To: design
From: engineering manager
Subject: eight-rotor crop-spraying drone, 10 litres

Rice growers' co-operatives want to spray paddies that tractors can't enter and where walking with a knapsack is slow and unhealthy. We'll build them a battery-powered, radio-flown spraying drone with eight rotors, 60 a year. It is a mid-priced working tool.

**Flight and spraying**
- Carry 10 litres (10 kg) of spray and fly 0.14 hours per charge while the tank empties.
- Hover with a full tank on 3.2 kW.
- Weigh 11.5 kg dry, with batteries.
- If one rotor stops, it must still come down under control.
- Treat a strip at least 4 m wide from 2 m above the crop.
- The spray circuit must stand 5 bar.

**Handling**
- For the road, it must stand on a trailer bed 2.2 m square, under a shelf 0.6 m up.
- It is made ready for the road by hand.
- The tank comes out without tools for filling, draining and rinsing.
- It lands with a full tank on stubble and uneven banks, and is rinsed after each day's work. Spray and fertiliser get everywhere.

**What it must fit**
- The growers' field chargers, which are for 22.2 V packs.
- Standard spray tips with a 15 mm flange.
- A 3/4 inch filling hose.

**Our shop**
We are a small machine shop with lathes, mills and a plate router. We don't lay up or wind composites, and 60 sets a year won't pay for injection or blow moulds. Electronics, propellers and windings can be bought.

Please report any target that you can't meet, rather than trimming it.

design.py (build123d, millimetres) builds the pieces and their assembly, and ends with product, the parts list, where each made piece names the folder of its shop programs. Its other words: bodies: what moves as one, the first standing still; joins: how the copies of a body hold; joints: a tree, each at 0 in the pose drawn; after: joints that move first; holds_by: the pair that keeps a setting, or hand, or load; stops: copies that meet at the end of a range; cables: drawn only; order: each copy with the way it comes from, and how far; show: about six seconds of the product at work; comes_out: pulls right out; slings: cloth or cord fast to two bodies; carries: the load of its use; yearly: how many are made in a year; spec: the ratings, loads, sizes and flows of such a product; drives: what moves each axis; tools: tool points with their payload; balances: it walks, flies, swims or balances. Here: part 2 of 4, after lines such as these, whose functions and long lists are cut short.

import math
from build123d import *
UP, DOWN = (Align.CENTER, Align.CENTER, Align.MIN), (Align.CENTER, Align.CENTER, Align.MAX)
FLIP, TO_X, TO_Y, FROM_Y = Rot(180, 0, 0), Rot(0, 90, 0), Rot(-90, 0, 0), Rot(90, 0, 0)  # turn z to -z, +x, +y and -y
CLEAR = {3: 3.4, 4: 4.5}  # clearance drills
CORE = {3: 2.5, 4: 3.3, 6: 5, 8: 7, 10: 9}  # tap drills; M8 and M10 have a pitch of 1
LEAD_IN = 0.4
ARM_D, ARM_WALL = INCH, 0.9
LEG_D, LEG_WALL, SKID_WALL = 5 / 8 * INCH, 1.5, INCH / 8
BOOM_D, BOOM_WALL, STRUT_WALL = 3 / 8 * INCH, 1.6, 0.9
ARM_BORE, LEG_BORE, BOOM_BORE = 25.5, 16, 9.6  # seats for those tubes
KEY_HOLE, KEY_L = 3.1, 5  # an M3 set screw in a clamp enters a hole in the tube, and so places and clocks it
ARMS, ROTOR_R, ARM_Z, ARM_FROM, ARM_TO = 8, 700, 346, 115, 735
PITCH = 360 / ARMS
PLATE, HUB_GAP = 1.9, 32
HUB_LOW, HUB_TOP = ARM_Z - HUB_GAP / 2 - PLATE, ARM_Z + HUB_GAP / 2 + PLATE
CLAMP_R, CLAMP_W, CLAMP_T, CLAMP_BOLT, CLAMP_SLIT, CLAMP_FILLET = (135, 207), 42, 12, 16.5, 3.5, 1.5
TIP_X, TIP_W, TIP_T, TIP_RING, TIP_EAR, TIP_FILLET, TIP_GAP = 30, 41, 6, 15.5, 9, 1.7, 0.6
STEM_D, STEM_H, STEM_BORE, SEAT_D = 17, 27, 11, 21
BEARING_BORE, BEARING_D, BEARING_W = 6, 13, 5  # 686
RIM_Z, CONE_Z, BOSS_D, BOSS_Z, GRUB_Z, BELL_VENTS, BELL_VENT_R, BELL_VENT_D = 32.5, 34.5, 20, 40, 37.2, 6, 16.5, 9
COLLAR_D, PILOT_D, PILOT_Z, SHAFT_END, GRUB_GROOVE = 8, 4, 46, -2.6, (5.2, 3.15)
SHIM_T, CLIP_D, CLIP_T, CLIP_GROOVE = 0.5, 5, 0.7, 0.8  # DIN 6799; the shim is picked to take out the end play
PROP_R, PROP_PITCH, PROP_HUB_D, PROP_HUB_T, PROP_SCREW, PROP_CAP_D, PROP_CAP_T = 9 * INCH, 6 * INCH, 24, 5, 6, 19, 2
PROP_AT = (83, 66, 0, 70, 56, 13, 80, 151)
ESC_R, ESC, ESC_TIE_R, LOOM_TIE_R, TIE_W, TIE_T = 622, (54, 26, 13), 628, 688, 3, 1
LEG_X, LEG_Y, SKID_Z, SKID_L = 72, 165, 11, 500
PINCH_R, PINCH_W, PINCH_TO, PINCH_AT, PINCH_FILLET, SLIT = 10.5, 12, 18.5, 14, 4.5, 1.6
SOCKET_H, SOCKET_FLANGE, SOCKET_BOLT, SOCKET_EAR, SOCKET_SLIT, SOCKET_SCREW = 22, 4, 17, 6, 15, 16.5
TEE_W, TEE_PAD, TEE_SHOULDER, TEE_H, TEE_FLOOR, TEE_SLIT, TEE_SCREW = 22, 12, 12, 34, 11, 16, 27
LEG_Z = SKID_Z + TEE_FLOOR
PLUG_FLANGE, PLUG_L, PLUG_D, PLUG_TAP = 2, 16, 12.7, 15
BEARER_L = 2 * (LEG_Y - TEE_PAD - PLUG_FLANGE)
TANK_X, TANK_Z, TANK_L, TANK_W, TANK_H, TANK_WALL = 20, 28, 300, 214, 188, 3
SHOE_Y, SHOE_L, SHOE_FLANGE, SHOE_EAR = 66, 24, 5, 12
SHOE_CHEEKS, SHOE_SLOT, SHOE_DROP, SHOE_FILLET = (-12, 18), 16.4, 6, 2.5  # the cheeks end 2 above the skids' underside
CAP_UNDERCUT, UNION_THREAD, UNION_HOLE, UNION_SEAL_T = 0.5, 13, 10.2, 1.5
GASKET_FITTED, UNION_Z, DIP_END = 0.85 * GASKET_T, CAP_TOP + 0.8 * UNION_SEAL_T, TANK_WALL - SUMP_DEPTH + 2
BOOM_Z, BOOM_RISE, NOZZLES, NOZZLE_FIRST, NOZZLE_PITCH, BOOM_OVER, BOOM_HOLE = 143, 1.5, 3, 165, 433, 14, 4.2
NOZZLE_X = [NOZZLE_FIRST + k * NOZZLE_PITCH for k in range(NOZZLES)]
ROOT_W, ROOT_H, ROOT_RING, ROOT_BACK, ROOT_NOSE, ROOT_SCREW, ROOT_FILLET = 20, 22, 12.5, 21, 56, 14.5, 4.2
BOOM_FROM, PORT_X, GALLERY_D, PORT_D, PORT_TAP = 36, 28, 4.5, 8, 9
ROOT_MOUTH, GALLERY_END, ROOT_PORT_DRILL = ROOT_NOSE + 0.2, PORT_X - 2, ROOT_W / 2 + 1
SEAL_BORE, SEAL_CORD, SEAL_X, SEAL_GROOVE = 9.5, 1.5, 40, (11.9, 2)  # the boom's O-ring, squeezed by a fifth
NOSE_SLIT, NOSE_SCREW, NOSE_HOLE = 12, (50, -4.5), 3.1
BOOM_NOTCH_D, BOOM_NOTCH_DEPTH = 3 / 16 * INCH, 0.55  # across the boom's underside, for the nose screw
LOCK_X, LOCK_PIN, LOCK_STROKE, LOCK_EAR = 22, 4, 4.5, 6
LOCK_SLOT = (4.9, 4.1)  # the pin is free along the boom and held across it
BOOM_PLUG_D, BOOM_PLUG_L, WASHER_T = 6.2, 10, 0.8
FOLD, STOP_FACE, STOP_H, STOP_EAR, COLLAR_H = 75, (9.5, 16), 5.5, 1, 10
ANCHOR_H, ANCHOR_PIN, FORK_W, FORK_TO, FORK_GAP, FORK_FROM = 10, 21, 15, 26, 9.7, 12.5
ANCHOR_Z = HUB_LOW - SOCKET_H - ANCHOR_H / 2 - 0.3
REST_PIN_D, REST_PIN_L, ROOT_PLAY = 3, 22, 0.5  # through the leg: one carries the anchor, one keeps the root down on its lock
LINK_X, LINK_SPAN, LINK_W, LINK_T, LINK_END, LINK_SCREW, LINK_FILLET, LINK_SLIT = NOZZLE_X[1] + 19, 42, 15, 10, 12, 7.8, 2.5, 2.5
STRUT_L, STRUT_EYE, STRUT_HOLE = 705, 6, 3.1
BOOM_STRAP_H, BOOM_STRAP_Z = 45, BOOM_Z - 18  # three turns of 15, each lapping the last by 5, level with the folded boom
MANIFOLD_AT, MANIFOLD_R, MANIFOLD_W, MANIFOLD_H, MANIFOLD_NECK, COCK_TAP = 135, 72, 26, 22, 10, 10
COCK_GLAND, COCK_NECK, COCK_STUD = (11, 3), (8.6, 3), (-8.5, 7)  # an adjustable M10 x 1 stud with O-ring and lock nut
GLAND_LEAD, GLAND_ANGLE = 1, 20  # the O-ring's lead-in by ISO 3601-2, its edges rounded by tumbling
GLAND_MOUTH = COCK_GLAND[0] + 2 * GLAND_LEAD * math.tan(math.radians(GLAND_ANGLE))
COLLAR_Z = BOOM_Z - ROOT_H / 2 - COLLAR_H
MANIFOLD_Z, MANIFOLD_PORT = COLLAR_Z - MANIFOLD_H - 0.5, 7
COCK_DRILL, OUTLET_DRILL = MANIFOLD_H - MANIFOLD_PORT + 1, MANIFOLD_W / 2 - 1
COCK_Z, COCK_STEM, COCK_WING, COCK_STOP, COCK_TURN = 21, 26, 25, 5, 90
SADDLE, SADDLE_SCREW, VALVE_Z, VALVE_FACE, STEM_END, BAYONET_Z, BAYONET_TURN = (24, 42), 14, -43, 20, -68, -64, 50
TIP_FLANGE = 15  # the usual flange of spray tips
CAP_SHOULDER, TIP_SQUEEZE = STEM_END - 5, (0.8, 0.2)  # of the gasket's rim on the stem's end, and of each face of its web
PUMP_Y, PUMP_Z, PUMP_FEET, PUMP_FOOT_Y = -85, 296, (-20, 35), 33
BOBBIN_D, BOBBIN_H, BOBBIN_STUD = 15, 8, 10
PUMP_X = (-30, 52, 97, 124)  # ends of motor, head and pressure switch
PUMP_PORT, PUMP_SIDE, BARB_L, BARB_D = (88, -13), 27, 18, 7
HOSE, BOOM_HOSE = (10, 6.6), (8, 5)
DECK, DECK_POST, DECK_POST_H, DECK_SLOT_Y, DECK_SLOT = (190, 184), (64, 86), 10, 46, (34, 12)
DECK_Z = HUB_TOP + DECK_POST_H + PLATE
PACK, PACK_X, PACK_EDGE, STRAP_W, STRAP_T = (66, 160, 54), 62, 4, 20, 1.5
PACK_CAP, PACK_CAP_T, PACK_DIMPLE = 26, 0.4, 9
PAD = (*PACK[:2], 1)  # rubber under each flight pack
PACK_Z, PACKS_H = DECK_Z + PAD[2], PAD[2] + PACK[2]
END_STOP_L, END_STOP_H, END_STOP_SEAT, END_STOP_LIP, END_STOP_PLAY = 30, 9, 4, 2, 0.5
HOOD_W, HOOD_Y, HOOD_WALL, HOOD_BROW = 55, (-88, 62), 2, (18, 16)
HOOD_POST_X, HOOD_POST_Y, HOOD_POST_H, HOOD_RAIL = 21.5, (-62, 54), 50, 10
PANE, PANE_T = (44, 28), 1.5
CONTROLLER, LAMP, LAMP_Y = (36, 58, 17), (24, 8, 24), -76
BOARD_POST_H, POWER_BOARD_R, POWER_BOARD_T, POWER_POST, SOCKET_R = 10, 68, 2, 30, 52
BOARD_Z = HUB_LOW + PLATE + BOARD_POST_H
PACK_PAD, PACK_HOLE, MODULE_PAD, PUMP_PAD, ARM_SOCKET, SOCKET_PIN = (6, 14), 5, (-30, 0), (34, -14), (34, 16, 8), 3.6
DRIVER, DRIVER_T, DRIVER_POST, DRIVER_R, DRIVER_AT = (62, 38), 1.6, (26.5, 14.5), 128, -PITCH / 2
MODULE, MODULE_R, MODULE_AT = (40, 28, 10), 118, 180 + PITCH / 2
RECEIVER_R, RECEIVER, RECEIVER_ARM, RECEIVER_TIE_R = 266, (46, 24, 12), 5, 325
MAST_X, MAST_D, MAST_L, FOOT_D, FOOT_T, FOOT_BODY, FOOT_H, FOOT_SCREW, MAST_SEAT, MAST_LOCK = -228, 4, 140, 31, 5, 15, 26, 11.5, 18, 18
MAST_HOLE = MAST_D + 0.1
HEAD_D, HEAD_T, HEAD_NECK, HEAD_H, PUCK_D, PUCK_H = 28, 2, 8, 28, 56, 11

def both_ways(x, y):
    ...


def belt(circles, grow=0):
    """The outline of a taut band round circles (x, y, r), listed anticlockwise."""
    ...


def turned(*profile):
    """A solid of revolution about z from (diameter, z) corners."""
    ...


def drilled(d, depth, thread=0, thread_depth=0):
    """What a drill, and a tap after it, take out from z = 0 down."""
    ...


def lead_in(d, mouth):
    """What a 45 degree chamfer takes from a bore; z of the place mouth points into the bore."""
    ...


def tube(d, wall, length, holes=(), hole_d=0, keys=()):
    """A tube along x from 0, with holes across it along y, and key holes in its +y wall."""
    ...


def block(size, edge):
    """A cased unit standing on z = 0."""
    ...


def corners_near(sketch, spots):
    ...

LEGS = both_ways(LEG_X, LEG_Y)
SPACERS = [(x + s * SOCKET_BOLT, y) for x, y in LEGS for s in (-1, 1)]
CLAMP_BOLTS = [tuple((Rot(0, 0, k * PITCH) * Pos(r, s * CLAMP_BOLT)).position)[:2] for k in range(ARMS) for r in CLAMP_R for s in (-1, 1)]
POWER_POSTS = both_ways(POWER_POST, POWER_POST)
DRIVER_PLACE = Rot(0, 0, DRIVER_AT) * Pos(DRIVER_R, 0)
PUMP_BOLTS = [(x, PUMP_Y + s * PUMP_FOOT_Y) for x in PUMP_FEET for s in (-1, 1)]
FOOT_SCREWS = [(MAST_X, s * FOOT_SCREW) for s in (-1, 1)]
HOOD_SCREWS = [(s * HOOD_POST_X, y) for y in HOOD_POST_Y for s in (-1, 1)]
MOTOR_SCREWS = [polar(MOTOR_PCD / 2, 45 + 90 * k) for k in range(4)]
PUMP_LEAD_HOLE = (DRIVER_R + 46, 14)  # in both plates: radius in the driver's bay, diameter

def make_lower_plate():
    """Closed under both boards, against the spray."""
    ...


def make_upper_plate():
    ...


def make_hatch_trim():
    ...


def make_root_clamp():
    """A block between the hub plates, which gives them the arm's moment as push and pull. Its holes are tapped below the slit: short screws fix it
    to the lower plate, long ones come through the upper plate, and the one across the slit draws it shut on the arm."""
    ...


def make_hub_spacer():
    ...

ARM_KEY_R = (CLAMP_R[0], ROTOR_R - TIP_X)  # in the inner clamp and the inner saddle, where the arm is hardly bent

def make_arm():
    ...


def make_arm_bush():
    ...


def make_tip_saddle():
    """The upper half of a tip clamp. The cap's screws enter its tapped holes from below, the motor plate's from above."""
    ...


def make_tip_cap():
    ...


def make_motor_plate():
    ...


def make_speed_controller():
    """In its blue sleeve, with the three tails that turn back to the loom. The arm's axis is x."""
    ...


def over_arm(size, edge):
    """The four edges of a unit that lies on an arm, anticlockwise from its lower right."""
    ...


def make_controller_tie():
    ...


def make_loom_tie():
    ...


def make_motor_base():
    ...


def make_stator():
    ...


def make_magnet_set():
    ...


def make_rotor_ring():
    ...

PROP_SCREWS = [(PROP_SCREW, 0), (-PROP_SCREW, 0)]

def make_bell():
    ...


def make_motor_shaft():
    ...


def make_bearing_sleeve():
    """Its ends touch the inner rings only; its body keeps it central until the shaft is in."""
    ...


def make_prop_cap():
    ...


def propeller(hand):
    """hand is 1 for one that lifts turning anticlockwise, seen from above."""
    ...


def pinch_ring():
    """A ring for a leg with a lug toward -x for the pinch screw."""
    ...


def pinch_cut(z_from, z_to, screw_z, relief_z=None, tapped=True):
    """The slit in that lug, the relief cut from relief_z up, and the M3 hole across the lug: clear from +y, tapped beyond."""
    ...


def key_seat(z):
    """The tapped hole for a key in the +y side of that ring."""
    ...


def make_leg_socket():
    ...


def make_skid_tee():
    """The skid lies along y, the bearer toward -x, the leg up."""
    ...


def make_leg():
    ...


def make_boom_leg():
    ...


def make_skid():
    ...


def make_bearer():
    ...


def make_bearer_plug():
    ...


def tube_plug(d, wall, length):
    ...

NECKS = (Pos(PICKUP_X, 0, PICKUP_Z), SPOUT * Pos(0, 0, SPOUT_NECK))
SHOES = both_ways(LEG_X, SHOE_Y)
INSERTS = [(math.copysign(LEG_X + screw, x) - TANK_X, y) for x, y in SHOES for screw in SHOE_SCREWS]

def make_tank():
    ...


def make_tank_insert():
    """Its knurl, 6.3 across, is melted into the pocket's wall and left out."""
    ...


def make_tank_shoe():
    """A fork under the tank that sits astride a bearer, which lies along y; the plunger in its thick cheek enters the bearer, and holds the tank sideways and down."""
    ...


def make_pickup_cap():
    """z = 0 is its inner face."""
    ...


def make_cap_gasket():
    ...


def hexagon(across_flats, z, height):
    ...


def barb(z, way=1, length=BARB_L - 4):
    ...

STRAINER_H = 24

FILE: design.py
# ---------------------------------------------------------------- pump and hoses


def make_pump_motor():
    """Along x, with its foot above it."""
    foot = HUB_LOW - BOBBIN_H - PUMP_Z
    with BuildPart() as piece:
        with Locations(Plane.YZ):
            add(turned((0, PUMP_X[0] - 4), (16, PUMP_X[0] - 4), (18, PUMP_X[0]), (42, PUMP_X[0]), (50, PUMP_X[0] + 4), (50, PUMP_X[1] - 10), (53, PUMP_X[1] - 10), (53, PUMP_X[1]), (0, PUMP_X[1])))
        with BuildSketch(Plane.XY.offset(foot)):
            with Locations((sum(PUMP_FEET) / 2, 0)):
                RectangleRounded(PUMP_FEET[1] - PUMP_FEET[0] + 14, 2 * PUMP_FOOT_Y + 14, 7)
        extrude(amount=-3)
        with Locations(*[(x, y - PUMP_Y) for x, y in PUMP_BOLTS]):
            Hole(CLEAR[4] / 2)
        with Locations(Plane.YZ):
            add(turned((0, PUMP_X[0]), (6.1, PUMP_X[0]), (6.1, PUMP_X[0] + 6), (34, PUMP_X[0] + 6), (34, PUMP_X[1] - 8), (6.1, PUMP_X[1] - 8), (6.1, PUMP_X[1]), (0, PUMP_X[1])), mode=Mode.SUBTRACT)
    return piece.part


def make_pump_rotor():
    a, b = PUMP_X[:2]
    with BuildPart() as piece:
        with Locations(Plane.YZ):
            add(turned((0, a + 0.2), (6, a + 0.2), (6, a + 6.2), (12, a + 6.2), (12, a + 20), (33, a + 20), (33, b - 16), (10, b - 16), (10, b - 8.2), (6, b - 8.2), (6, b + 4), (0, b + 4)))
        with Locations(Plane.YZ.offset(b + 3) * Pos(1.5, 0)):  # the eccentric with its ball race
            Cylinder(9.5, 7, align=UP)
    return piece.part


def make_pump_head():
    with BuildPart() as piece:
        with BuildSketch(Plane.YZ.offset(PUMP_X[1])):
            RectangleRounded(2 * PUMP_SIDE, 2 * PUMP_SIDE - 2, 12)
        extrude(amount=PUMP_X[2] - PUMP_X[1])
        fillet(piece.edges().group_by(Axis.X)[-1], 3)
        with Locations(Plane.YZ.offset(PUMP_X[1])):
            Cylinder(13, 14, align=UP, mode=Mode.SUBTRACT)
        with Locations(Plane.YZ.offset(PUMP_X[2])):
            with Locations(*both_ways(20.5, 19.5)):  # its screws' heads
                Cylinder(2.7, 4)
        with Locations(Plane.XZ * Pos(PUMP_PORT)):
            add([barb(PUMP_SIDE - 4, 1, BARB_L + 4), barb(4 - PUMP_SIDE, -1, BARB_L + 4)])
            Hole(GALLERY_D / 2)  # valves and chambers
    return piece.part


def make_pressure_switch():
    with BuildPart() as piece:
        with BuildSketch(Plane.YZ.offset(PUMP_X[2])):
            RectangleRounded(32, 36, 5)
        extrude(amount=PUMP_X[3] - PUMP_X[2])
        fillet(piece.edges().group_by(Axis.X)[-1], 2)
    return piece.part


def ring(bore, d, height):
    return turned((bore, 0), (d, 0), (d, height), (bore, height))


def make_pump_mount():
    return turned(*shank(4, BOBBIN_STUD), (BOBBIN_D, 0), (BOBBIN_D, BOBBIN_H), *[(d, BOBBIN_H - z) for d, z in shank(4, BOBBIN_STUD)[::-1]])


def hose(sizes, bend, *corners):
    """Straight runs between corners, each rounded to the radius bend."""
    with BuildPart() as piece:
        with BuildLine() as path:
            FilletPolyline(*corners, radius=bend)
        with BuildSketch(Plane(corners[0], z_dir=Vector(corners[1]) - Vector(corners[0]))):
            Circle(sizes[0] / 2)
            Circle(sizes[1] / 2, mode=Mode.SUBTRACT)
        sweep(path=path.wire())
    return piece.part


def make_push_fitting():
    """M8 x 1, for 8 mm tube; z = 0 is its seat."""
    with BuildPart() as piece:
        add(hexagon(12, 0, 6))
        add(turned((0, -7), (PORT_D, -7), (PORT_D, 0), (11.5, 0), (11.5, 14), (10, 14), (10, 15), (13, 15), (13, 17), (0, 17)))
        add(turned((0, -7), (4, -7), (4, 4), (BOOM_HOSE[0], 4), (BOOM_HOSE[0], 17), (0, 17)), mode=Mode.SUBTRACT)
    return piece.part


def make_cock_body():
    """Flow along z, stem toward -y; z = 0 is the manifold's face. It is turned to face outboard, and locked there by the nut on its stud."""
    (low, high), (neck, length) = COCK_STUD, COCK_NECK
    with BuildPart() as piece:
        add(hexagon(16, high, 2 * COCK_Z - 8 - high))
        add(turned((0, low), (10, low), (10, -length), (neck, -length), (neck, 0), (10, 0), (10, high), (0, high)))
        add(barb(2 * COCK_Z - 8))
        with Locations(Plane.XZ * Pos(0, COCK_Z)):
            Cylinder(6.8, COCK_STEM, align=UP)
            with Locations((COCK_STOP, 0, COCK_STEM)):  # stops the handle
                Cylinder(1.2, 3, align=UP)
            Sphere(5.55, mode=Mode.SUBTRACT)
            Cylinder(2.55, COCK_STEM, align=UP, mode=Mode.SUBTRACT)
        Hole(GALLERY_D / 2)
    return piece.part


def make_cock_handle():
    """With its stem and ball, open; the stem lies along z and the flow along y."""
    with BuildPart() as piece:
        with BuildSketch(Plane.XY.offset(COCK_STEM + 0.2)):
            add(belt([(0, 0, 8), (0, COCK_WING - 5, 5), (0, 0, 8), (0, 5 - COCK_WING, 5)]))
        extrude(amount=6)
        with BuildSketch(Plane.XY.offset(COCK_STEM)):
            SlotArc(Edge.make_circle(COCK_STOP, start_angle=-COCK_TURN, end_angle=0), 2.45)
        extrude(amount=3.5, mode=Mode.SUBTRACT)
        Cylinder(2.5, COCK_STEM + 1, align=UP)
        Sphere(5.5)
        with Locations(Plane.XZ):
            Hole(GALLERY_D / 2)
    return piece.part


def make_manifold():
    """Pinched on a leg; the cock stands on it, and a port in +x and one in +y feed the booms."""
    with BuildPart() as piece:
        with BuildSketch() as outline:
            add(pinch_ring())
            Rectangle(MANIFOLD_R, MANIFOLD_NECK, align=(Align.MIN, Align.CENTER))
            with Locations((MANIFOLD_R, 0)):
                RectangleRounded(MANIFOLD_W, MANIFOLD_W, 3)
            roots = (math.sqrt(PINCH_R**2 - MANIFOLD_NECK**2 / 4), MANIFOLD_R - MANIFOLD_W / 2)
            fillet(corners_near(outline, [(x, s * MANIFOLD_NECK / 2) for x in roots for s in (-1, 1)]), PINCH_FILLET)
        extrude(amount=MANIFOLD_H)
        Hole(LEG_BORE / 2)
        add(lead_in(LEG_BORE, Pos(0, 0, 0)), mode=Mode.SUBTRACT)
        with Locations((MANIFOLD_R, 0, MANIFOLD_H)):
            add(drilled(CORE[10], COCK_DRILL, 10, COCK_TAP), mode=Mode.SUBTRACT)
            add(turned((0, 0), (GLAND_MOUTH, 0), (COCK_GLAND[0], -GLAND_LEAD), (COCK_GLAND[0], -COCK_GLAND[1]), (0, -COCK_GLAND[1])), mode=Mode.SUBTRACT)
        with Locations(*MANIFOLD_PORTS):
            add(drilled(CORE[PORT_D], OUTLET_DRILL, PORT_D, PORT_TAP), mode=Mode.SUBTRACT)
        add(pinch_cut(0, MANIFOLD_H, MANIFOLD_H / 2), mode=Mode.SUBTRACT)
    return piece.part


# ---------------------------------------------------------------- booms

MANIFOLD_PORTS = [Pos(MANIFOLD_R, 0, MANIFOLD_PORT) * Rot(0, 0, a) * Pos(MANIFOLD_W / 2, 0) * Rot(0, 90, 0) for a in (0, 90)]
RISE = Rot(0, -BOOM_RISE, 0)
ROOT_PORT = Pos(PORT_X, -ROOT_W / 2, PORT_X * math.tan(math.radians(BOOM_RISE))) * Rot(90, 0, 0)
STOP_POST = [tuple((Rot(0, 0, turn) * Pos(x, -ROOT_W / 2)).position)[:2] for turn, x in ((FOLD, -STOP_FACE[0]), (FOLD, -STOP_FACE[1]), (0, STOP_FACE[1]), (0, STOP_FACE[0]))]
STRUT_PIN = Vector(ANCHOR_PIN, 0, ANCHOR_Z - BOOM_Z)
STRUT_RUN = (RISE * Pos(LINK_X, 0, LINK_SPAN)).position - STRUT_PIN
STRUT_FALL = math.degrees(math.atan2(-STRUT_RUN.Z, STRUT_RUN.X))
LINK_SLANT = STRUT_FALL + BOOM_RISE
BOOM_TO = NOZZLE_X[-1] + BOOM_OVER
BOOM_NOTCH_X = (RISE.inverse() * Pos(NOSE_SCREW[0], 0, NOSE_SCREW[1])).position.X - BOOM_FROM


def root_outline():
    with BuildSketch() as outline:
        with Locations(((ROOT_NOSE - ROOT_BACK) / 2, 0)):
            RectangleRounded(ROOT_NOSE + ROOT_BACK, ROOT_W, 2)
        Circle(ROOT_RING)
        fillet(corners_near(outline, both_ways(math.sqrt(ROOT_RING**2 - ROOT_W**2 / 4), ROOT_W / 2)), ROOT_FILLET)
    return outline.sketch


def lock_slot():
    with BuildSketch() as outline:
        with Locations((LOCK_X, 0)):
            SlotOverall(*LOCK_SLOT)
    return outline.sketch


def make_boom_root():
    """The boom is sealed by an O-ring near the floor of its socket, and pinched by the slit nose, whose screw is also its cotter."""
    with BuildPart() as piece:
        extrude(root_outline(), amount=ROOT_H / 2, both=True)
        Hole(LEG_BORE / 2)
        add(lead_in(LEG_BORE, Pos(0, 0, -ROOT_H / 2)), mode=Mode.SUBTRACT)
        Box(ROOT_BACK + 1, SLIT, ROOT_H, align=(Align.MAX, Align.CENTER, Align.CENTER), mode=Mode.SUBTRACT)
        with Locations(Plane.XZ * Pos(-ROOT_SCREW, 0)):
            Hole(CLEAR[4] / 2)
        with Locations(RISE * Pos(ROOT_MOUTH, 0) * TO_X):
            Cylinder(BOOM_BORE / 2, ROOT_MOUTH - BOOM_FROM, align=DOWN, mode=Mode.SUBTRACT)
            add(drilled(GALLERY_D, ROOT_MOUTH - GALLERY_END), mode=Mode.SUBTRACT)
        with Locations(RISE * Pos(SEAL_X, 0) * TO_X):
            Cylinder(SEAL_GROOVE[0] / 2, SEAL_GROOVE[1], mode=Mode.SUBTRACT)
        add(lead_in(BOOM_BORE, RISE * Pos(ROOT_MOUTH, 0) * Rot(0, -90, 0)), mode=Mode.SUBTRACT)
        with Locations((ROOT_NOSE, 0)):
            Box(2 * NOSE_SLIT, SLIT, ROOT_H, mode=Mode.SUBTRACT)
        with Locations(Plane.XZ * Pos(NOSE_SCREW)):
            Hole(NOSE_HOLE / 2)
        with Locations(ROOT_PORT):
            add(drilled(CORE[PORT_D], ROOT_PORT_DRILL, PORT_D, PORT_TAP), mode=Mode.SUBTRACT)
        extrude(Pos(0, 0, -ROOT_H / 2) * lock_slot(), amount=LOCK_STROKE, mode=Mode.SUBTRACT)
    return piece.part


def make_stop_collar():
    """The boom's root stands on it. One face of its post stops the boom spread, the other folded; the plunger in its ear locks it spread."""
    with BuildPart() as piece:
        with BuildSketch():
            add([pinch_ring(), belt([(0, 0, PINCH_R), (*STOP_POST[1], STOP_EAR), (*STOP_POST[2], STOP_EAR + 2), (LOCK_X, 0, LOCK_EAR)])])
        extrude(amount=COLLAR_H)
        with BuildSketch(Plane.XY.offset(COLLAR_H)) as stop:
            Polygon(*STOP_POST, align=None)
            fillet(stop.vertices(), 0.5)
        extrude(amount=STOP_H)
        Hole(LEG_BORE / 2)
        with Locations((LOCK_X, 0)):
            Hole(6 / 2)
        add(lead_in(LEG_BORE, Pos(0, 0, 0)), mode=Mode.SUBTRACT)
        add([pinch_cut(0, COLLAR_H, COLLAR_H / 2), key_seat(COLLAR_H / 2)], mode=Mode.SUBTRACT)
    return piece.part


PLUNGER_THREAD, PLUNGER_HEX, PLUNGER_STEM, PLUNGER_SHOULDER = COLLAR_H - 0.5, 4, 2.5, 3


def make_lock_body():
    """The fixed part of an index plunger; z = 0 is its seat. Its spring and rest notch are left out."""
    floor = PLUNGER_SHOULDER - LOCK_STROKE
    with BuildPart() as piece:
        add(hexagon(8, -PLUNGER_HEX, PLUNGER_HEX))
        Cylinder(6 / 2, PLUNGER_THREAD, align=UP)
        with Locations((0, 0, PLUNGER_THREAD)):
            CounterBoreHole(PLUNGER_STEM / 2 + 0.05, LOCK_PIN / 2 + 0.02, PLUNGER_THREAD - floor)
    return piece.part


def make_lock_pin():
    tip, knob = COLLAR_H + LOCK_STROKE - 0.5, -PLUNGER_HEX
    return turned((0, tip), (LOCK_PIN - 1, tip), (LOCK_PIN, tip - 0.5), (LOCK_PIN, PLUNGER_SHOULDER), (PLUNGER_STEM, PLUNGER_SHOULDER), (PLUNGER_STEM, knob),
                  (8, knob), (8, knob - 6), (12, knob - 8), (12, knob - 10), (10, knob - 11), (0, knob - 11))


def make_rest_pin():
    with BuildPart() as piece:
        with BuildSketch():
            Circle(REST_PIN_D / 2)
            Circle(0.3 * REST_PIN_D, mode=Mode.SUBTRACT)
            Rectangle(REST_PIN_D, 0.3, align=(Align.MIN, Align.CENTER), mode=Mode.SUBTRACT)
        extrude(amount=REST_PIN_L / 2, both=True)
    return piece.part


def make_strut_anchor():
    """It turns on the leg with the boom, and rides on a cross pin that takes the strut's pull; its bolt takes out the play."""
    with BuildPart() as piece:
        with BuildSketch() as outline:
            add(pinch_ring())
            Rectangle(FORK_TO, FORK_W, align=(Align.MIN, Align.CENTER))
            fillet(corners_near(outline, [(math.sqrt(PINCH_R**2 - FORK_W**2 / 4), s * FORK_W / 2) for s in (-1, 1)]), PINCH_FILLET)
            with Locations((FORK_TO, 0)):
                RectangleRounded(2 * (FORK_TO - FORK_FROM), FORK_GAP, 2.5, mode=Mode.SUBTRACT)
        extrude(amount=ANCHOR_H / 2, both=True)
        Hole(LEG_BORE / 2)
        add(lead_in(LEG_BORE, Pos(0, 0, -ANCHOR_H / 2)), mode=Mode.SUBTRACT)
        with Locations(Plane.XZ * Pos(ANCHOR_PIN, 0)):
            Hole(CLEAR[3] / 2)
        add(pinch_cut(-ANCHOR_H / 2, ANCHOR_H / 2, 0, tapped=False), mode=Mode.SUBTRACT)
    return piece.part


def make_boom():
    """The boom is the pipe: one hole over each nozzle. The nose screw lies in its notch and holds it in the root against the pressure."""
    with BuildPart() as piece:
        add(tube(BOOM_D, BOOM_WALL, BOOM_TO - BOOM_FROM))
        chamfer(piece.edges().filter_by(GeomType.CIRCLE).group_by(SortBy.RADIUS)[-1], LEAD_IN)
        with Locations(*[(x - BOOM_FROM, 0) for x in NOZZLE_X]):
            Cylinder(BOOM_HOLE / 2, BOOM_D, align=DOWN, mode=Mode.SUBTRACT)
        with Locations(Plane.XZ * Pos(BOOM_NOTCH_X, BOOM_NOTCH_DEPTH - (BOOM_D + BOOM_NOTCH_D) / 2)):
            Cylinder(BOOM_NOTCH_D / 2, BOOM_D, mode=Mode.SUBTRACT)
    return piece.part


def make_boom_plug():
    return turned((0, -BOOM_PLUG_L), (BOOM_PLUG_D - 2 * LEAD_IN, -BOOM_PLUG_L), (BOOM_PLUG_D, LEAD_IN - BOOM_PLUG_L), (BOOM_PLUG_D, 0), (BOOM_D, 0), (BOOM_D, PLUG_FLANGE - LEAD_IN),
                  (BOOM_D - 2 * LEAD_IN, PLUG_FLANGE), (0, PLUG_FLANGE))


def make_strut():
    return tube(BOOM_D, STRUT_WALL, STRUT_L, [STRUT_EYE], STRUT_HOLE)


def make_boom_strap():
    """Wound up its leg, as in flight, each turn lapping the last so that the hooks hold; drawn as a plain sleeve. On the road it goes round the folded boom too."""
    return ring(LEG_D, LEG_D + 2 * STRAP_T, BOOM_STRAP_H)


LINK_SCREWS = (-LINK_SCREW, LINK_SPAN + LINK_SCREW)


def make_strut_link():
    """Slit at both ends: one screw pinches the boom, the other the strut. Its round ends are squared to seat them."""
    with BuildPart() as piece:
        with BuildSketch(Plane.YZ):
            with Locations((0, LINK_SPAN / 2)):
                RectangleRounded(LINK_W, LINK_SPAN + 2 * LINK_END, LINK_FILLET)
            with Locations((0, -LINK_END / 2), (0, LINK_SPAN + LINK_END / 2)):
                Rectangle(LINK_SLIT, LINK_END, mode=Mode.SUBTRACT)
        extrude(amount=LINK_T / 2, both=True)
        with Locations(Rot(0, 90, 0), Pos(0, 0, LINK_SPAN) * Rot(0, 90 + LINK_SLANT, 0)):
            Cylinder(BOOM_BORE / 2, 2 * LINK_T, mode=Mode.SUBTRACT)
        add(lead_in(BOOM_BORE, Pos(-LINK_T / 2, 0) * TO_X), mode=Mode.SUBTRACT)
        with Locations(*[Plane.XZ * Pos(0, z) for z in LINK_SCREWS]):
            Hole(CLEAR[3] / 2)
    return piece.part


def make_nozzle_body():
    """The boom lies along x; the anti-drip valve looks outboard."""
    w, valve = SADDLE[1] / 2, Plane.YZ * Pos(0, VALVE_Z)
    with BuildPart() as piece:
        with BuildSketch(Plane.YZ):
            Polygon((w, -0.5), (-w, -0.5), (-w, -6), (4 - w, -13), (-8, -20), (8, -20), (w - 4, -13), (w, -6), align=None)
        extrude(amount=SADDLE[0] / 2, both=True)
        with BuildSketch():
            RectangleRounded(*SADDLE, 8)
        extrude(amount=-20, mode=Mode.INTERSECT)
        add(turned((0, -7), (19, -7), (19, -34), (23, -35), (23, -44), (19, -45), (19, STEM_END), (0, STEM_END)))
        with Locations(valve):
            Cylinder(10, VALVE_FACE, align=UP)
            add(turned((7, 7), (15, 7), (15, VALVE_FACE), (7, VALVE_FACE)), mode=Mode.SUBTRACT)
            Cylinder(2, VALVE_FACE, align=UP, mode=Mode.SUBTRACT)
        with Locations(Plane.XZ * Pos(0, BAYONET_Z)):  # bayonet lugs
            Box(4, 3, 23.4)
        with Locations(Plane.YZ):
            Hole(BOOM_D / 2)
        Cylinder(4.5, 6.5, align=DOWN, mode=Mode.SUBTRACT)
        add(turned((0, -3.6), (BOOM_HOLE - 0.2, -3.6), (BOOM_HOLE - 0.2, -6.5), (0, -6.5)))
        add(turned((0, 0), (2.8, 0), (2.8, -8), (4, -9), (4, VALVE_Z + 4), (0, VALVE_Z + 4)), mode=Mode.SUBTRACT)
        with Locations(valve * Pos(0, 5.5)):
            Cylinder(1.5, 10, align=UP, mode=Mode.SUBTRACT)
        add(turned((0, VALVE_Z + 2), (10, VALVE_Z + 2), (10, STEM_END), (0, STEM_END)), mode=Mode.SUBTRACT)
        with Locations((0, SADDLE_SCREW), (0, -SADDLE_SCREW)):
            Cylinder(1.15, 12, align=DOWN, mode=Mode.SUBTRACT)
    return piece.part


def make_nozzle_strap():
    w = SADDLE[1] / 2
    with BuildPart() as piece:
        with BuildSketch(Plane.YZ):
            Polygon((-w, 0.5), (w, 0.5), (w, 9), (w - 5, 15), (5 - w, 15), (-w, 9), align=None)
        extrude(amount=SADDLE[0] / 2, both=True)
        with BuildSketch():
            RectangleRounded(*SADDLE, 8)
        extrude(amount=15, mode=Mode.INTERSECT)
        with Locations(Plane.YZ):
            Hole(BOOM_D / 2)
        with Locations((0, SADDLE_SCREW, 15), (0, -SADDLE_SCREW, 15)):
            CounterBoreHole(1.6, 3.3, 7)
    return piece.part


def make_saddle_seal():
    with BuildPart() as piece:
        add(turned((BOOM_HOLE - 0.2, -6.5), (8, -6.5), (8, 0), (BOOM_HOLE - 0.2, 0)))
        with Locations(Plane.YZ):
            Hole(BOOM_D / 2 - 0.4)
    return piece.part


def make_valve_cap():
    """With its spring cartridge; z = 0 is the face of the body."""
    with BuildPart() as piece:
        add(turned((20, -7.5), (26, -7.5), (26, 7), (21, 11), (8, 11), (7, 13), (0, 13), (0, 2.2), (9, 2.2), (14, 0.8), (20, 0.8)))
        with PolarLocations(14, 10):
            Hole(2)
    return piece.part


def make_diaphragm():
    """Lifted off its seat, as when it sprays."""
    return turned((0, 1.2), (8, 1.2), (13, 0), (19, 0), (19, 1), (13.4, 1), (8.4, 2.2), (0, 2.2))


def make_tip_filter():
    with BuildPart() as piece:
        add(turned((6, -1), (TIP_FLANGE, -1), (TIP_FLANGE, 0), (10, 0), (10, 2), (8, 2), (8, 18), (0, 18), (0, 17), (6, 17)))
        with Locations((0, 0, 9)):
            with PolarLocations(4, 4):  # windows for the mesh
                Box(4, 2.5, 13, mode=Mode.SUBTRACT)
    return piece.part


def make_tip_gasket():
    """Its rim seals the stem's end to the cap; its web lies between the flanges of filter and tip."""
    rim, web = TIP_SQUEEZE
    recess, top, over, under = TIP_FLANGE + 0.2, STEM_END + rim, STEM_END - 1 + web, STEM_END - 3 - web
    return turned((7, under), (recess, under), (recess, CAP_SHOULDER), (19.2, CAP_SHOULDER), (19.2, top), (recess, top), (recess, over), (7, over))


def make_spray_tip():
    with BuildPart() as piece:
        add(turned((6, 0), (TIP_FLANGE, 0), (TIP_FLANGE, -2), (12, -2), (12, -10), (0, -10), (0, -8.6), (1.4, -8), (6, -4)))
        with BuildSketch(Plane.XZ):  # the vee that spreads the fan along the boom
            Polygon((-1.6, -10), (1.6, -10), (0, -7), align=None)
        extrude(amount=7, both=True, mode=Mode.SUBTRACT)
    return Part() + piece.part.rotate(Axis.Z, 90)


def make_nozzle_cap():
    with BuildPart() as piece:
        add(turned((19.3, -59), (27, -59), (27, -73), (25, -75), (27, -78), (27, -83), (23, -83), (23, -76), (12.3, -76), (12.3, CAP_SHOULDER), (19.3, CAP_SHOULDER)))
        for side in (90, 270):
            with BuildSketch(Plane.XZ.rotated((0, 0, side - BAYONET_TURN - 14))):
                with Locations((12, BAYONET_Z - 0.25)):
                    Rectangle(6, 3.5)
            revolve(axis=Axis.Z, revolution_arc=BAYONET_TURN + 28, mode=Mode.SUBTRACT)
            with Locations(Rot(0, 0, side - BAYONET_TURN) * Pos(10, 0, BAYONET_Z)):
                Box(4, 4.6, 8, align=UP, mode=Mode.SUBTRACT)
        with Locations(Plane.YZ * Pos(0, -88)):  # room for the fan
            Hole(8.5)
    return piece.part


# ---------------------------------------------------------------- packs and electronics


def make_flight_pack():
    """The sleeve laps over a cap at each end."""
    with BuildPart() as piece:
        add(block(PACK, PACK_EDGE))
        with Locations(*[(0, s * (PACK[1] - PACK_CAP) / 2) for s in (-1, 1)]):
            add(block((PACK[0] + 2 * PACK_CAP_T, PACK_CAP, PACK[2] + PACK_CAP_T), PACK_EDGE))
        with BuildSketch(*[Plane.XZ.offset(s * PACK[1] / 2) * Pos(0, PACK[2] / 2) for s in (-1, 1)]):
            RectangleRounded(PACK[0] - 2 * PACK_DIMPLE, PACK[2] - 2 * PACK_DIMPLE, 12)
        extrude(amount=PACK_CAP_T, both=True, mode=Mode.SUBTRACT)
    return piece.part


def make_pack_pad():
    with BuildPart() as piece:
        Box(*PAD, align=UP)
    return piece.part


def make_end_stop():
    """Under a deck screw, with the pack toward -y; its lip over the deck's edge keeps it from turning."""
    face, edge = PACK[1] / 2 + END_STOP_PLAY - DECK_POST[1], DECK[1] / 2 + 0.2 - DECK_POST[1]
    with BuildPart() as piece:
        with BuildSketch(Plane.YZ) as outline:
            Polygon((face, 0), (edge, 0), (edge, -PLATE), (edge + END_STOP_LIP, -PLATE), (edge + END_STOP_LIP, END_STOP_SEAT), (face + 2, END_STOP_SEAT), (face + 2, END_STOP_H), (face, END_STOP_H), align=None)
            chamfer(corners_near(outline, [(face, END_STOP_H)]), 1)
        extrude(amount=END_STOP_L / 2, both=True)
        Hole(CLEAR[3] / 2)
    return piece.part


def make_hood():
    """It is put on last, when the flight controller is wired, and screwed to four posts from above."""
    front, back = HOOD_Y
    rail = HOOD_W / 2 - HOOD_RAIL
    with BuildPart() as piece:
        with BuildSketch(Plane.YZ):
            Polygon((front, 0), (back, 0), (back, PACKS_H), (front + HOOD_BROW[0], PACKS_H), (front, PACKS_H - HOOD_BROW[1]), align=None)
        extrude(amount=HOOD_W / 2, both=True)
        offset(amount=-HOOD_WALL, openings=[piece.faces().sort_by(Axis.Z)[0], piece.faces().sort_by(Axis.Y)[-1]], kind=Kind.INTERSECTION)
        with BuildSketch(Plane.YZ.offset(rail)):  # rails that lie on the posts
            Polygon((back, HOOD_POST_H), (back, PACKS_H - 1), (front + HOOD_BROW[0], PACKS_H - 1), (front + HOOD_BROW[0] + 4, HOOD_POST_H), align=None)
        mirror(extrude(amount=HOOD_RAIL - 1), about=Plane.YZ)
        with Locations(Plane.XZ.offset(-front) * Pos(0, PANE[1] / 2 + 5)):
            Box(*PANE, 2 * HOOD_WALL, mode=Mode.SUBTRACT)
        with Locations(*[(x, y, PACKS_H) for x, y in HOOD_SCREWS]):
            Hole(CLEAR[3] / 2, PACKS_H - HOOD_POST_H)
    return piece.part


def make_pane():
    with BuildPart() as piece:
        with BuildSketch():
            RectangleRounded(PANE[0] + 6, PANE[1] + 6, 2)
        extrude(amount=PANE_T)
    return piece.part


def make_strap():
    x, top, r = PACK_X + PACK[0] / 2, PACKS_H, PACK_EDGE
    right = [(x - 0.1, 0.1 - PLATE, 0.1), (x - r, top - r, r)]
    edges = right + [(-a, b, c) for a, b, c in right[::-1]]
    with BuildPart() as piece:
        with BuildSketch(Plane.XZ):
            add(belt(edges, STRAP_T))
            add(belt(edges), mode=Mode.SUBTRACT)
        extrude(amount=STRAP_W / 2, both=True)
        with Locations((x + STRAP_T + 1, 0, top - 14)):  # buckle
            Box(3, STRAP_W + 5, 12)
    return piece.part


def make_power_board():
    with BuildPart() as piece:
        with BuildSketch():
            RegularPolygon(POWER_BOARD_R, ARMS, major_radius=False, rotation=PITCH / 2)
        extrude(amount=POWER_BOARD_T)
        with Locations(*POWER_POSTS):
            Hole(3.2 / 2)
        with PolarLocations(SOCKET_R, ARMS):
            with Locations((0, SOCKET_PIN), (0, -SOCKET_PIN)):  # XT60PW pins
                Hole(2.7 / 2)
        with Locations(*both_ways(*PACK_PAD)):
            Hole(PACK_HOLE / 2)
    return piece.part


def make_pump_board():
    with BuildPart() as piece:
        Box(*DRIVER, DRIVER_T, align=UP)
        with Locations(*both_ways(*DRIVER_POST)):
            Hole(3.2 / 2)
    return piece.part

def plug_pair(length, width, height):
    """A keyed power plug in its socket, along x from 0 and standing on z = 0."""
    w, key = width / 2, height / 3
    with BuildPart() as piece:
        with BuildSketch(Plane.YZ):
            Polygon((-w, 0), (w - key, 0), (w, key), (w, height - key), (w - key, height), (-w, height), align=None)
        extrude(amount=length)
        with Locations((length / 2, 0, height)):  # the seam between the halves
            Box(0.8, width, 1.2, mode=Mode.SUBTRACT)
        with Locations(*[(length * f, 0, height) for f in (0.15, 0.25, 0.75, 0.85)]):  # finger grips
            Box(1.5, width / 2, 0.8, mode=Mode.SUBTRACT)
    return piece.part


def make_flight_controller():
    with BuildPart() as piece:
        add(block(CONTROLLER, 2))
        with Locations((0, 0, CONTROLLER[2])):
            with GridLocations(5, 1, 5, 1):
                Box(2, CONTROLLER[1] - 20, 1.5, mode=Mode.SUBTRACT)
    return piece.part


def make_receiver():
    """On an arm along x, with its two aerials led out to the tie."""
    with BuildPart() as piece:
        with Locations((RECEIVER_R, 0, ARM_D / 2)):
            add(block(RECEIVER, 2))
        for s in (-1, 1):
            with BuildLine() as aerial:
                Spline((RECEIVER_R + RECEIVER[0] / 2 - 2, 6 * s, ARM_D / 2 + 7), (RECEIVER_R + 36, 5 * s, ARM_D / 2 + 14 + 3 * s), (RECEIVER_TIE_R - 3, 1.2 * s, ARM_D / 2 + 1.6), tangents=((1, 0, 0), (1, 0, 0)))
            with BuildSketch(Plane(aerial.line @ 0, z_dir=aerial.line % 0)):
                Circle(1)
            sweep(path=aerial.line)
    return piece.part


def make_receiver_wrap():
    inside = [(0, 0, ARM_D / 2), *over_arm(RECEIVER, 2)[1:3]]
    with BuildPart() as piece:
        with BuildSketch(Plane.YZ.offset(RECEIVER_R)):
            add(belt(inside, 3))
            add(belt(inside), mode=Mode.SUBTRACT)
        extrude(amount=RECEIVER[0] / 2 + 2, both=True)
    return piece.part


def make_mast_foot():
    with BuildPart() as piece:
        add(turned((0, 0), (FOOT_D, 0), (FOOT_D, FOOT_T - LEAD_IN), (FOOT_D - 2 * LEAD_IN, FOOT_T), (FOOT_BODY, FOOT_T), (FOOT_BODY, FOOT_H - 3), (FOOT_BODY - 6, FOOT_H), (0, FOOT_H)))
        with Locations((0, 0, FOOT_H)):
            add(drilled(MAST_HOLE, MAST_SEAT), mode=Mode.SUBTRACT)
        with Locations(*[(x - MAST_X, y) for x, y in FOOT_SCREWS]):
            Hole(3 / 2)
        with Locations(Plane.YZ * Pos(0, MAST_LOCK)):
            Cylinder(3 / 2, FOOT_D, align=UP, mode=Mode.SUBTRACT)
    return piece.part


MAST_Z = HUB_TOP + FOOT_H - MAST_SEAT
MAST_TOP = MAST_Z + MAST_L - MAST_SEAT + HEAD_H


def make_mast():
    with BuildPart() as piece:
        Cylinder(MAST_D / 2, MAST_L, align=UP)
    return piece.part


def make_mast_head():
    """z = 0 is the antenna's seat."""
    with BuildPart() as piece:
        add(turned((0, 0), (HEAD_D, 0), (HEAD_D, -HEAD_T), (HEAD_NECK + 4, -HEAD_T), (HEAD_NECK, -HEAD_T - 5), (HEAD_NECK, 1 - HEAD_H), (HEAD_NECK - 2, -HEAD_H), (0, -HEAD_H)))
        with Locations(Pos(0, 0, -HEAD_H) * Rot(180, 0, 0)):
            add(drilled(MAST_HOLE, MAST_SEAT), mode=Mode.SUBTRACT)
    return piece.part


def make_antenna():
    with BuildPart() as piece:
        with BuildSketch(Plane.XZ):
            with BuildLine():
                Polyline((0, PUCK_H), (0, 0), (PUCK_D / 2 - 4, 0), (PUCK_D / 2, 3), (PUCK_D / 2, 4.5))
                Spline((PUCK_D / 2, 4.5), (PUCK_D / 2 - 6, 8.5), (0, PUCK_H), tangents=((0, 1), (-1, 0)), tangent_scalars=(0.5, 1))
            make_face()
        revolve(axis=Axis.Z)
    return piece.part


# ---------------------------------------------------------------- standard parts

CAP_HEAD, NUT = {3: (5.5, 2.5), 4: (7, 3)}, {3: (5.5, 2.4, 4), 4: (7, 2.9, 5)}  # ISO 4762, ISO 10511
BUTTON_HEAD = {3: (5.7, 1.65, 2), 4: (7.6, 2.2, 2.5)}  # ISO 7380


def shank(d, length):
    return [(0, -length), (0.77 * d, -length), (d, 0.12 * d - length), (d, 0)]


def with_key(solid, key, top, depth):
    with BuildPart() as piece:
        add(solid)
        add(hexagon(key, top - depth, depth), mode=Mode.SUBTRACT)
    return piece.part


def cap_screw(d, length):
    head, key = CAP_HEAD[d]
    return with_key(turned(*shank(d, length), (head, 0), (head, 0.9 * d), (0.9 * head, d), (0, d)), key, d, 0.55 * d)


def button_screw(d, length):
    head, high, key = BUTTON_HEAD[d]
    return with_key(turned(*shank(d, length), (head, 0), (head, 0.15 * high), (0.85 * head, 0.6 * high), (0.5 * head, high), (0, high)), key, high, 0.6 * high)


def set_screw(d, length):
    return with_key(turned(*shank(d, length), (0, 0)), d / 2, 0, 2)


def tapping_screw(length):
    with BuildPart() as piece:
        add(turned((0, -length), (0.6, -length), (2.9, 2.3 - length), (2.9, 0), (5.5, 0), (5.5, 1.4), (3.6, 2.4), (0, 2.4)))
        with Locations((0, 0, 2.4)):
            with PolarLocations(0, 2, angular_range=180):
                Box(3, 0.7, 2.6, mode=Mode.SUBTRACT)
    return piece.part


def lock_nut(d):
    flats, body, high = NUT[d]
    with BuildPart() as piece:
        add([hexagon(flats, 0, body), turned((0, body), (0.95 * flats, body), (0.8 * flats, high), (0, high))])
        Hole(d / 2)
    return piece.part


def thin_nut():
    with BuildPart() as piece:
        add(hexagon(16, 0, 5))
        Hole(10 / 2)
    return piece.part


def o_ring(bore, cord):
    with BuildPart() as piece:
        Torus((bore + cord) / 2, cord / 2)
    return piece.part


def post(height):
    with BuildPart() as piece:
        add(hexagon(5.5, 0, height))
        Hole(3 / 2)
    return piece.part


def make_e_clip():
    with BuildPart() as piece:
        add(ring(CLIP_D, 11, CLIP_T))
        with BuildSketch():
            Polygon((0, -2.05), (2, -2.05), (6, -3.5), (6, 3.5), (2, 2.05), (0, 2.05), align=None)
        extrude(amount=CLIP_T, mode=Mode.SUBTRACT)
    return piece.part


def make_grommet():
    d = PUMP_LEAD_HOLE[1]
    return turned((d - 5, -2), (d, -2), (d + 2, 0), (d, 0), (d, PLATE), (d + 4, PLATE), (d + 4, PLATE + 2), (d - 5, PLATE + 2))


def make_hose_clip():
    with BuildPart() as piece:
        add(ring(HOSE[0], HOSE[0] + 1.2, 6))
        with Locations((HOSE[0] / 2 + 2.2, 0, 3)):
            Box(4, 5, 6)
            with Locations(FROM_Y):  # its screw
                add(turned((0, -4), (3, -4), (3, 2.5), (4.5, 2.5), (4.5, 4.5), (0, 4.5)))
    return piece.part


# ---------------------------------------------------------------- places

ARM_AT = [Rot(0, 0, k * PITCH) * Pos(0, 0, ARM_Z) for k in range(ARMS)]
MOUNT_AT = [a * Pos(ROTOR_R, 0) for a in ARM_AT]
MOTOR_AT = [m * Pos(0, 0, HUB_GAP / 2 + PLATE) for m in MOUNT_AT]
ROTOR_AT = [m * Rot(0, 0, PROP_AT[k] - k * PITCH) for k, m in enumerate(MOTOR_AT)]
LEG_AT = [Pos(x, y) * Rot(0, 0, math.copysign(90, y)) for x, y in LEGS]  # +x outboard
BOOM_LEGS, PLAIN_LEGS = (2, 0), (3, 1)  # left, right
PIVOT_AT = [LEG_AT[k] for k in BOOM_LEGS]
ROOT_AT = [p * Pos(0, 0, BOOM_Z) for p in PIVOT_AT]
BOOM_AT = [r * RISE for r in ROOT_AT]
STRUT_AT = [r * Pos(STRUT_PIN) * Rot(0, STRUT_FALL, 0) * Pos(-STRUT_EYE, 0) for r in ROOT_AT]
NOZZLE_AT = [b * Pos(x, 0) for b in BOOM_AT for x in NOZZLE_X]
VALVE_AT = [n * Pos(VALVE_FACE, 0, VALVE_Z) * TO_X for n in NOZZLE_AT]
TANK_AT = Pos(TANK_X, 0, TANK_Z)
CAP_AT = [TANK_AT * n * Pos(0, 0, GASKET_FITTED) for n in NECKS]
SHOE_AT = [Pos(x, y, SKID_Z) * Rot(0, 0, 180 * (x < 0)) for x, y in SHOES]  # +x toward the nearer end of the tank
LOCK_AT = [p * Pos(LOCK_X, 0, COLLAR_Z) for p in PIVOT_AT] + [p * Pos(SHOE_CHEEKS[1], 0) * Rot(0, -90, 0) for p in SHOE_AT]
MANIFOLD_PLACE = Pos(*LEGS[BOOM_LEGS[0]], MANIFOLD_Z) * Rot(0, 0, MANIFOLD_AT)
COCK_AT = MANIFOLD_PLACE * Pos(MANIFOLD_R, 0, MANIFOLD_H) * Rot(0, 0, -MANIFOLD_AT)
HANDLE_AT = COCK_AT * Pos(0, 0, COCK_Z) * FROM_Y
FITTING_AT = [MANIFOLD_PLACE * p for p in MANIFOLD_PORTS] + [r * ROOT_PORT for r in ROOT_AT]
PUMP_AT = Pos(0, PUMP_Y, PUMP_Z)
BARB_AT = [CAP_AT[0] * Pos(0, 0, UNION_Z + 8), PUMP_AT * Pos(PUMP_PORT[0], PUMP_SIDE, PUMP_PORT[1]) * TO_Y, PUMP_AT * Pos(PUMP_PORT[0], -PUMP_SIDE, PUMP_PORT[1]) * FROM_Y,
           COCK_AT * Pos(0, 0, 2 * COCK_Z - 8), CAP_AT[0] * Pos(0, 0, UNION_Z - UNION_THREAD) * FLIP, TANK_AT * Pos(0, 0, DIP_END + STRAINER_H)]
DRIVER_TOP = DRIVER_PLACE * Pos(0, 0, BOARD_Z + DRIVER_T)
MODULE_PLACE = Rot(0, 0, MODULE_AT) * Pos(MODULE_R, 0, HUB_LOW + PLATE)
MAST_AT = Pos(MAST_X, 0)
PACK_PLUG = (50, 26, 13)
MODULE_PLUG, BALANCE_PLUG = (22, 13, 7), (14, 18, 5)
PACK_PLUG_AT = [Pos(124, 62, 432) * Rot(0, 35, 0) * FROM_Y, Pos(194, 100, 402) * Rot(0, 48, 0) * FROM_Y]
MODULE_PLUG_AT = Pos(PACK_X + PACK[0] / 2 + STRAP_T, -4, DECK_Z + 8) * Rot(0, 0, 90) * FROM_Y
BALANCE_PLUG_AT = [Pos(-50, -101, DECK_Z + 9) * Rot(0, 55, 0) * FROM_Y, Pos(52, 98, DECK_Z + 22) * Rot(0, 55, 0) * FROM_Y]


def spot(place, x=0, y=0, z=0):
    return tuple((place * Pos(x, y, z)).position)


def way(place, x=0, y=0, z=1):
    return tuple((place * Pos(x, y, z)).position - place.position)


def pinch_screw_at(place, z):
    return place * Pos(-PINCH_AT, PINCH_W / 2, z) * TO_Y


def key_at(place, z):
    return place * Pos(0, PINCH_R, z) * TO_Y


def hose_between(sizes, bend, a, out_of_a, between, out_of_b, b, seat=0):
    """From fitting a to fitting b; it runs straight out of each for the length given."""
    return hose(sizes, bend, spot(a, z=seat), spot(a, z=out_of_a), *between, spot(b, z=out_of_b), spot(b, z=seat))


def make_suction_hose():
    return hose_between(HOSE, 30, BARB_AT[0], 48, [(-10, 8, 304)], 62, BARB_AT[1])


def make_pressure_hose():
    return hose_between(HOSE, 28, BARB_AT[2], 72, [(10, -212, 298), (-130, -238, 312), (-128, -172, 262)], 44, BARB_AT[3])


def make_left_feed():
    """Its loop stands out far enough to keep a radius of 28 with the boom folded."""
    return hose_between(BOOM_HOSE, 26, FITTING_AT[1], 74, [(-178, -214, 138)], 44, FITTING_AT[2], 4)


def make_right_feed():
    """It sags beside the tank by as much as the fold takes up."""
    return hose_between(BOOM_HOSE, 25, FITTING_AT[0], 36, [(-152, 118, 106), (-20, 122, 40), (96, 122, 112), (140, 150, 132)], 54, FITTING_AT[3], 4)


if __name__ == "__main__":
    root_clamp, tip_saddle, tip_cap, hub_spacer, arm = make_root_clamp(), make_tip_saddle(), make_tip_cap(), make_hub_spacer(), make_arm()
    arm_bush = make_arm_bush()
    motor_plate, motor_base, stator, magnet_set, rotor_ring = make_motor_plate(), make_motor_base(), make_stator(), make_magnet_set(), make_rotor_ring()
    bell, motor_shaft, prop_cap, e_clip, shim = make_bell(), make_motor_shaft(), make_prop_cap(), make_e_clip(), ring(BEARING_BORE + 0.1, 8, SHIM_T)
    inner_ring, outer_ring, bearing_sleeve = ring(BEARING_BORE, 8.2, BEARING_W), ring(8.6, BEARING_D, BEARING_W), make_bearing_sleeve()
    left_prop, right_prop = propeller(1), propeller(-1)
    speed_controller, controller_tie, loom_tie, arm_socket = make_speed_controller(), make_controller_tie(), make_loom_tie(), plug_pair(*ARM_SOCKET)
    leg, leg_socket, skid_tee, skid, bearer, bearer_plug, tank_shoe = make_leg(), make_leg_socket(), make_skid_tee(), make_skid(), make_bearer(), make_bearer_plug(), make_tank_shoe()
    skid_plug, strut_plug, boom_plug, boom_strap = tube_plug(LEG_D, SKID_WALL, 10), tube_plug(BOOM_D, STRUT_WALL, 8), make_boom_plug(), make_boom_strap()
    boom_leg, tank_insert, lock_body, lock_pin, rest_pin = make_boom_leg(), make_tank_insert(), make_lock_body(), make_lock_pin(), make_rest_pin()
    boom_seal, washer, grommet, pack_pad, end_stop = o_ring(SEAL_BORE, SEAL_CORD), ring(4.3, 9, WASHER_T), make_grommet(), make_pack_pad(), make_end_stop()
    boom_root, stop_collar, strut_anchor, boom, strut, strut_link = make_boom_root(), make_stop_collar(), make_strut_anchor(), make_boom(), make_strut(), make_strut_link()
    nozzle_body, nozzle_strap, saddle_seal, valve_cap, diaphragm = make_nozzle_body(), make_nozzle_strap(), make_saddle_seal(), make_valve_cap(), make_diaphragm()
    tip_filter, tip_gasket, spray_tip, nozzle_cap = make_tip_filter(), make_tip_gasket(), make_spray_tip(), make_nozzle_cap()
    cap_gasket, push_fitting, hose_clip, pump_mount = make_cap_gasket(), make_push_fitting(), make_hose_clip(), make_pump_mount()
    pack, pack_plug, balance_plug, deck_post, board_post, hood_post = make_flight_pack(), plug_pair(*PACK_PLUG), plug_pair(*BALANCE_PLUG), post(DECK_POST_H), post(BOARD_POST_H), post(HOOD_POST_H)
    m3x8, m3x12, m3x16, m3x18, m3x20, m3x25, m4x12, m4x16, m4x30 = (cap_screw(*size) for size in ((3, 8), (3, 12), (3, 16), (3, 18), (3, 20), (3, 25), (4, 12), (4, 16), (4, 30)))
    button3x6, button3x8, button3x10, button3x12, button3x20, button3x25, button4x12, button4x35 = (button_screw(*size) for size in ((3, 6), (3, 8), (3, 10), (3, 12), (3, 20), (3, 25), (4, 12), (4, 35)))
    nut3, nut4, nut10, grub, key, tapping19 = lock_nut(3), lock_nut(4), thin_nut(), set_screw(3, 6), set_screw(3, KEY_L), tapping_screw(19)

    assembly = Compound(children=[
        Pos(0, 0, HUB_LOW) * make_lower_plate(),  # Lower plate-1
        Pos(0, 0, HUB_TOP - PLATE) * make_upper_plate(),  # Upper plate-1
        *[a * Pos(r, 0) * root_clamp for a in ARM_AT for r in CLAMP_R],  # Root clamp
        *[Pos(x, y, HUB_LOW) * FLIP * m3x8 for x, y in CLAMP_BOLTS],  # Clamp screw
        *[Pos(x, y, HUB_TOP) * m3x25 for x, y in CLAMP_BOLTS],  # Clamp bolt
        Pos(0, 0, HUB_TOP - PLATE) * make_hatch_trim(),  # Hatch trim-1
        *[Pos(x, y, HUB_LOW + PLATE) * hub_spacer for x, y in SPACERS],  # Hub spacer
        *[Pos(x, y, HUB_LOW - SOCKET_FLANGE) * FLIP * m4x16 for x, y in SPACERS],  # Socket screw
        *[Pos(x, y, HUB_TOP) * m4x12 for x, y in SPACERS],  # Spacer screw
        *[a * Pos(ARM_FROM, 0) * FROM_Y * arm for a in ARM_AT],  # Arm
        *[a * Pos(r, 0, HUB_GAP / 2) * key for a in ARM_AT for r in ARM_KEY_R],  # Arm key
        *[a * Pos(r, 0) * Rot(0, turn, 0) * arm_bush for a in ARM_AT for r, turn in ((ARM_FROM, -90), (ARM_TO, 90))],  # Arm bush
        *[m * Pos(s * TIP_X, 0) * tip_saddle for m in MOUNT_AT for s in (-1, 1)],  # Tip saddle
        *[m * Pos(s * TIP_X, 0) * tip_cap for m in MOUNT_AT for s in (-1, 1)],  # Tip cap
        *[m * Pos(0, 0, -PLATE) * motor_plate for m in MOTOR_AT],  # Motor plate
        *[m * Pos(x, y, -TIP_EAR) * FLIP * m3x16 for m in MOUNT_AT for x, y in both_ways(TIP_X, CLAMP_BOLT)],  # Tip screw
        *[m * Pos(p) * button3x8 for m in MOTOR_AT for p in both_ways(TIP_X, CLAMP_BOLT)],  # Plate screw
        *[m * motor_base for m in MOTOR_AT],  # Motor base
        *[m * Pos(x, y, -PLATE) * FLIP * button3x8 for m in MOTOR_AT for x, y in MOTOR_SCREWS],  # Motor screw
        *[m * stator for m in MOTOR_AT],  # Stator
        *[m * Pos(0, 0, z) * outer_ring for m in MOTOR_AT for z in (0, STEM_H - BEARING_W)],  # Bearing outer
        *[r * Pos(0, 0, z) * inner_ring for r in ROTOR_AT for z in (0, STEM_H - BEARING_W)],  # Bearing inner
        *[r * Pos(0, 0, BEARING_W) * bearing_sleeve for r in ROTOR_AT],  # Bearing sleeve
        *[r * motor_shaft for r in ROTOR_AT],  # Motor shaft
        *[r * Pos(0, 0, -SHIM_T) * shim for r in ROTOR_AT],  # Shim
        *[r * Pos(0, 0, -SHIM_T - CLIP_T) * e_clip for r in ROTOR_AT],  # Shaft clip
        *[r * bell for r in ROTOR_AT],  # Bell
        *[r * Pos(0, -GRUB_GROOVE[0] / 2 - 6, GRUB_Z) * FROM_Y * grub for r in ROTOR_AT],  # Bell grub screw
        *[r * rotor_ring for r in ROTOR_AT],  # Rotor ring
        *[r * magnet_set for r in ROTOR_AT],  # Magnet set
        *[r * Pos(0, 0, BOSS_Z) * left_prop for r in ROTOR_AT[0::2]],  # Propeller CCW
        *[r * Pos(0, 0, BOSS_Z) * right_prop for r in ROTOR_AT[1::2]],  # Propeller CW
        *[r * Pos(0, 0, BOSS_Z + PROP_HUB_T) * prop_cap for r in ROTOR_AT],  # Propeller cap
        *[r * Pos(x, y, BOSS_Z + PROP_HUB_T + PROP_CAP_T) * button3x12 for r in ROTOR_AT for x, y in PROP_SCREWS],  # Propeller screw
        *[a * speed_controller for a in ARM_AT],  # Speed controller
        *[a * Pos(ESC_TIE_R, 0) * controller_tie for a in ARM_AT],  # Controller tie
        *[a * Pos(LOOM_TIE_R, 0) * loom_tie for a in ARM_AT],  # Loom tie
        *[g * Pos(0, 0, HUB_LOW) * leg_socket for g in LEG_AT],  # Leg socket
        *[LEG_AT[k] * Pos(0, 0, LEG_Z) * Rot(0, -90, 0) * leg for k in PLAIN_LEGS],  # Leg
        *[p * Pos(0, 0, LEG_Z) * Rot(0, -90, 0) * boom_leg for p in PIVOT_AT],  # Boom leg
        *[g * Pos(0, 0, SKID_Z) * skid_tee for g in LEG_AT],  # Skid tee
        *[pinch_screw_at(g, HUB_LOW - SOCKET_SCREW) * m3x12 for g in LEG_AT],  # Socket pinch screw
        *[pinch_screw_at(g, SKID_Z + TEE_SCREW) * m3x12 for g in LEG_AT],  # Tee pinch screw
        *[key_at(g, SKID_Z + TEE_SCREW) * key for g in LEG_AT],  # Tee key
        *[Pos(-SKID_L / 2, s * LEG_Y, SKID_Z) * skid for s in (1, -1)],  # Skid
        *[Pos(x, y, SKID_Z) * Rot(0, math.copysign(90, x), 0) * skid_plug for x, y in both_ways(SKID_L / 2, LEG_Y)],  # Skid plug
        *[Pos(s * LEG_X, -BEARER_L / 2, SKID_Z) * Rot(0, 0, 90) * bearer for s in (1, -1)],  # Bearer
        *[g * Pos(-TEE_PAD, 0, SKID_Z) * Rot(0, -90, 0) * bearer_plug for g in LEG_AT],  # Bearer plug
        *[g * Pos(SKID_Z, 0, SKID_Z) * TO_X * button4x35 for g in LEG_AT],  # Tee bolt
        TANK_AT * make_tank(),  # Tank-1
        *[TANK_AT * Pos(p) * tank_insert for p in INSERTS],  # Tank insert
        *[p * tank_shoe for p in SHOE_AT],  # Tank shoe
        *[TANK_AT * Pos(x, y, -SHOE_FLANGE) * FLIP * washer for x, y in INSERTS],  # Shoe washer
        *[TANK_AT * Pos(x, y, -SHOE_FLANGE - WASHER_T) * FLIP * button4x12 for x, y in INSERTS],  # Shoe screw
        *[TANK_AT * n * cap_gasket for n in NECKS],  # Cap gasket
        CAP_AT[0] * make_pickup_cap(),  # Pickup cap-1
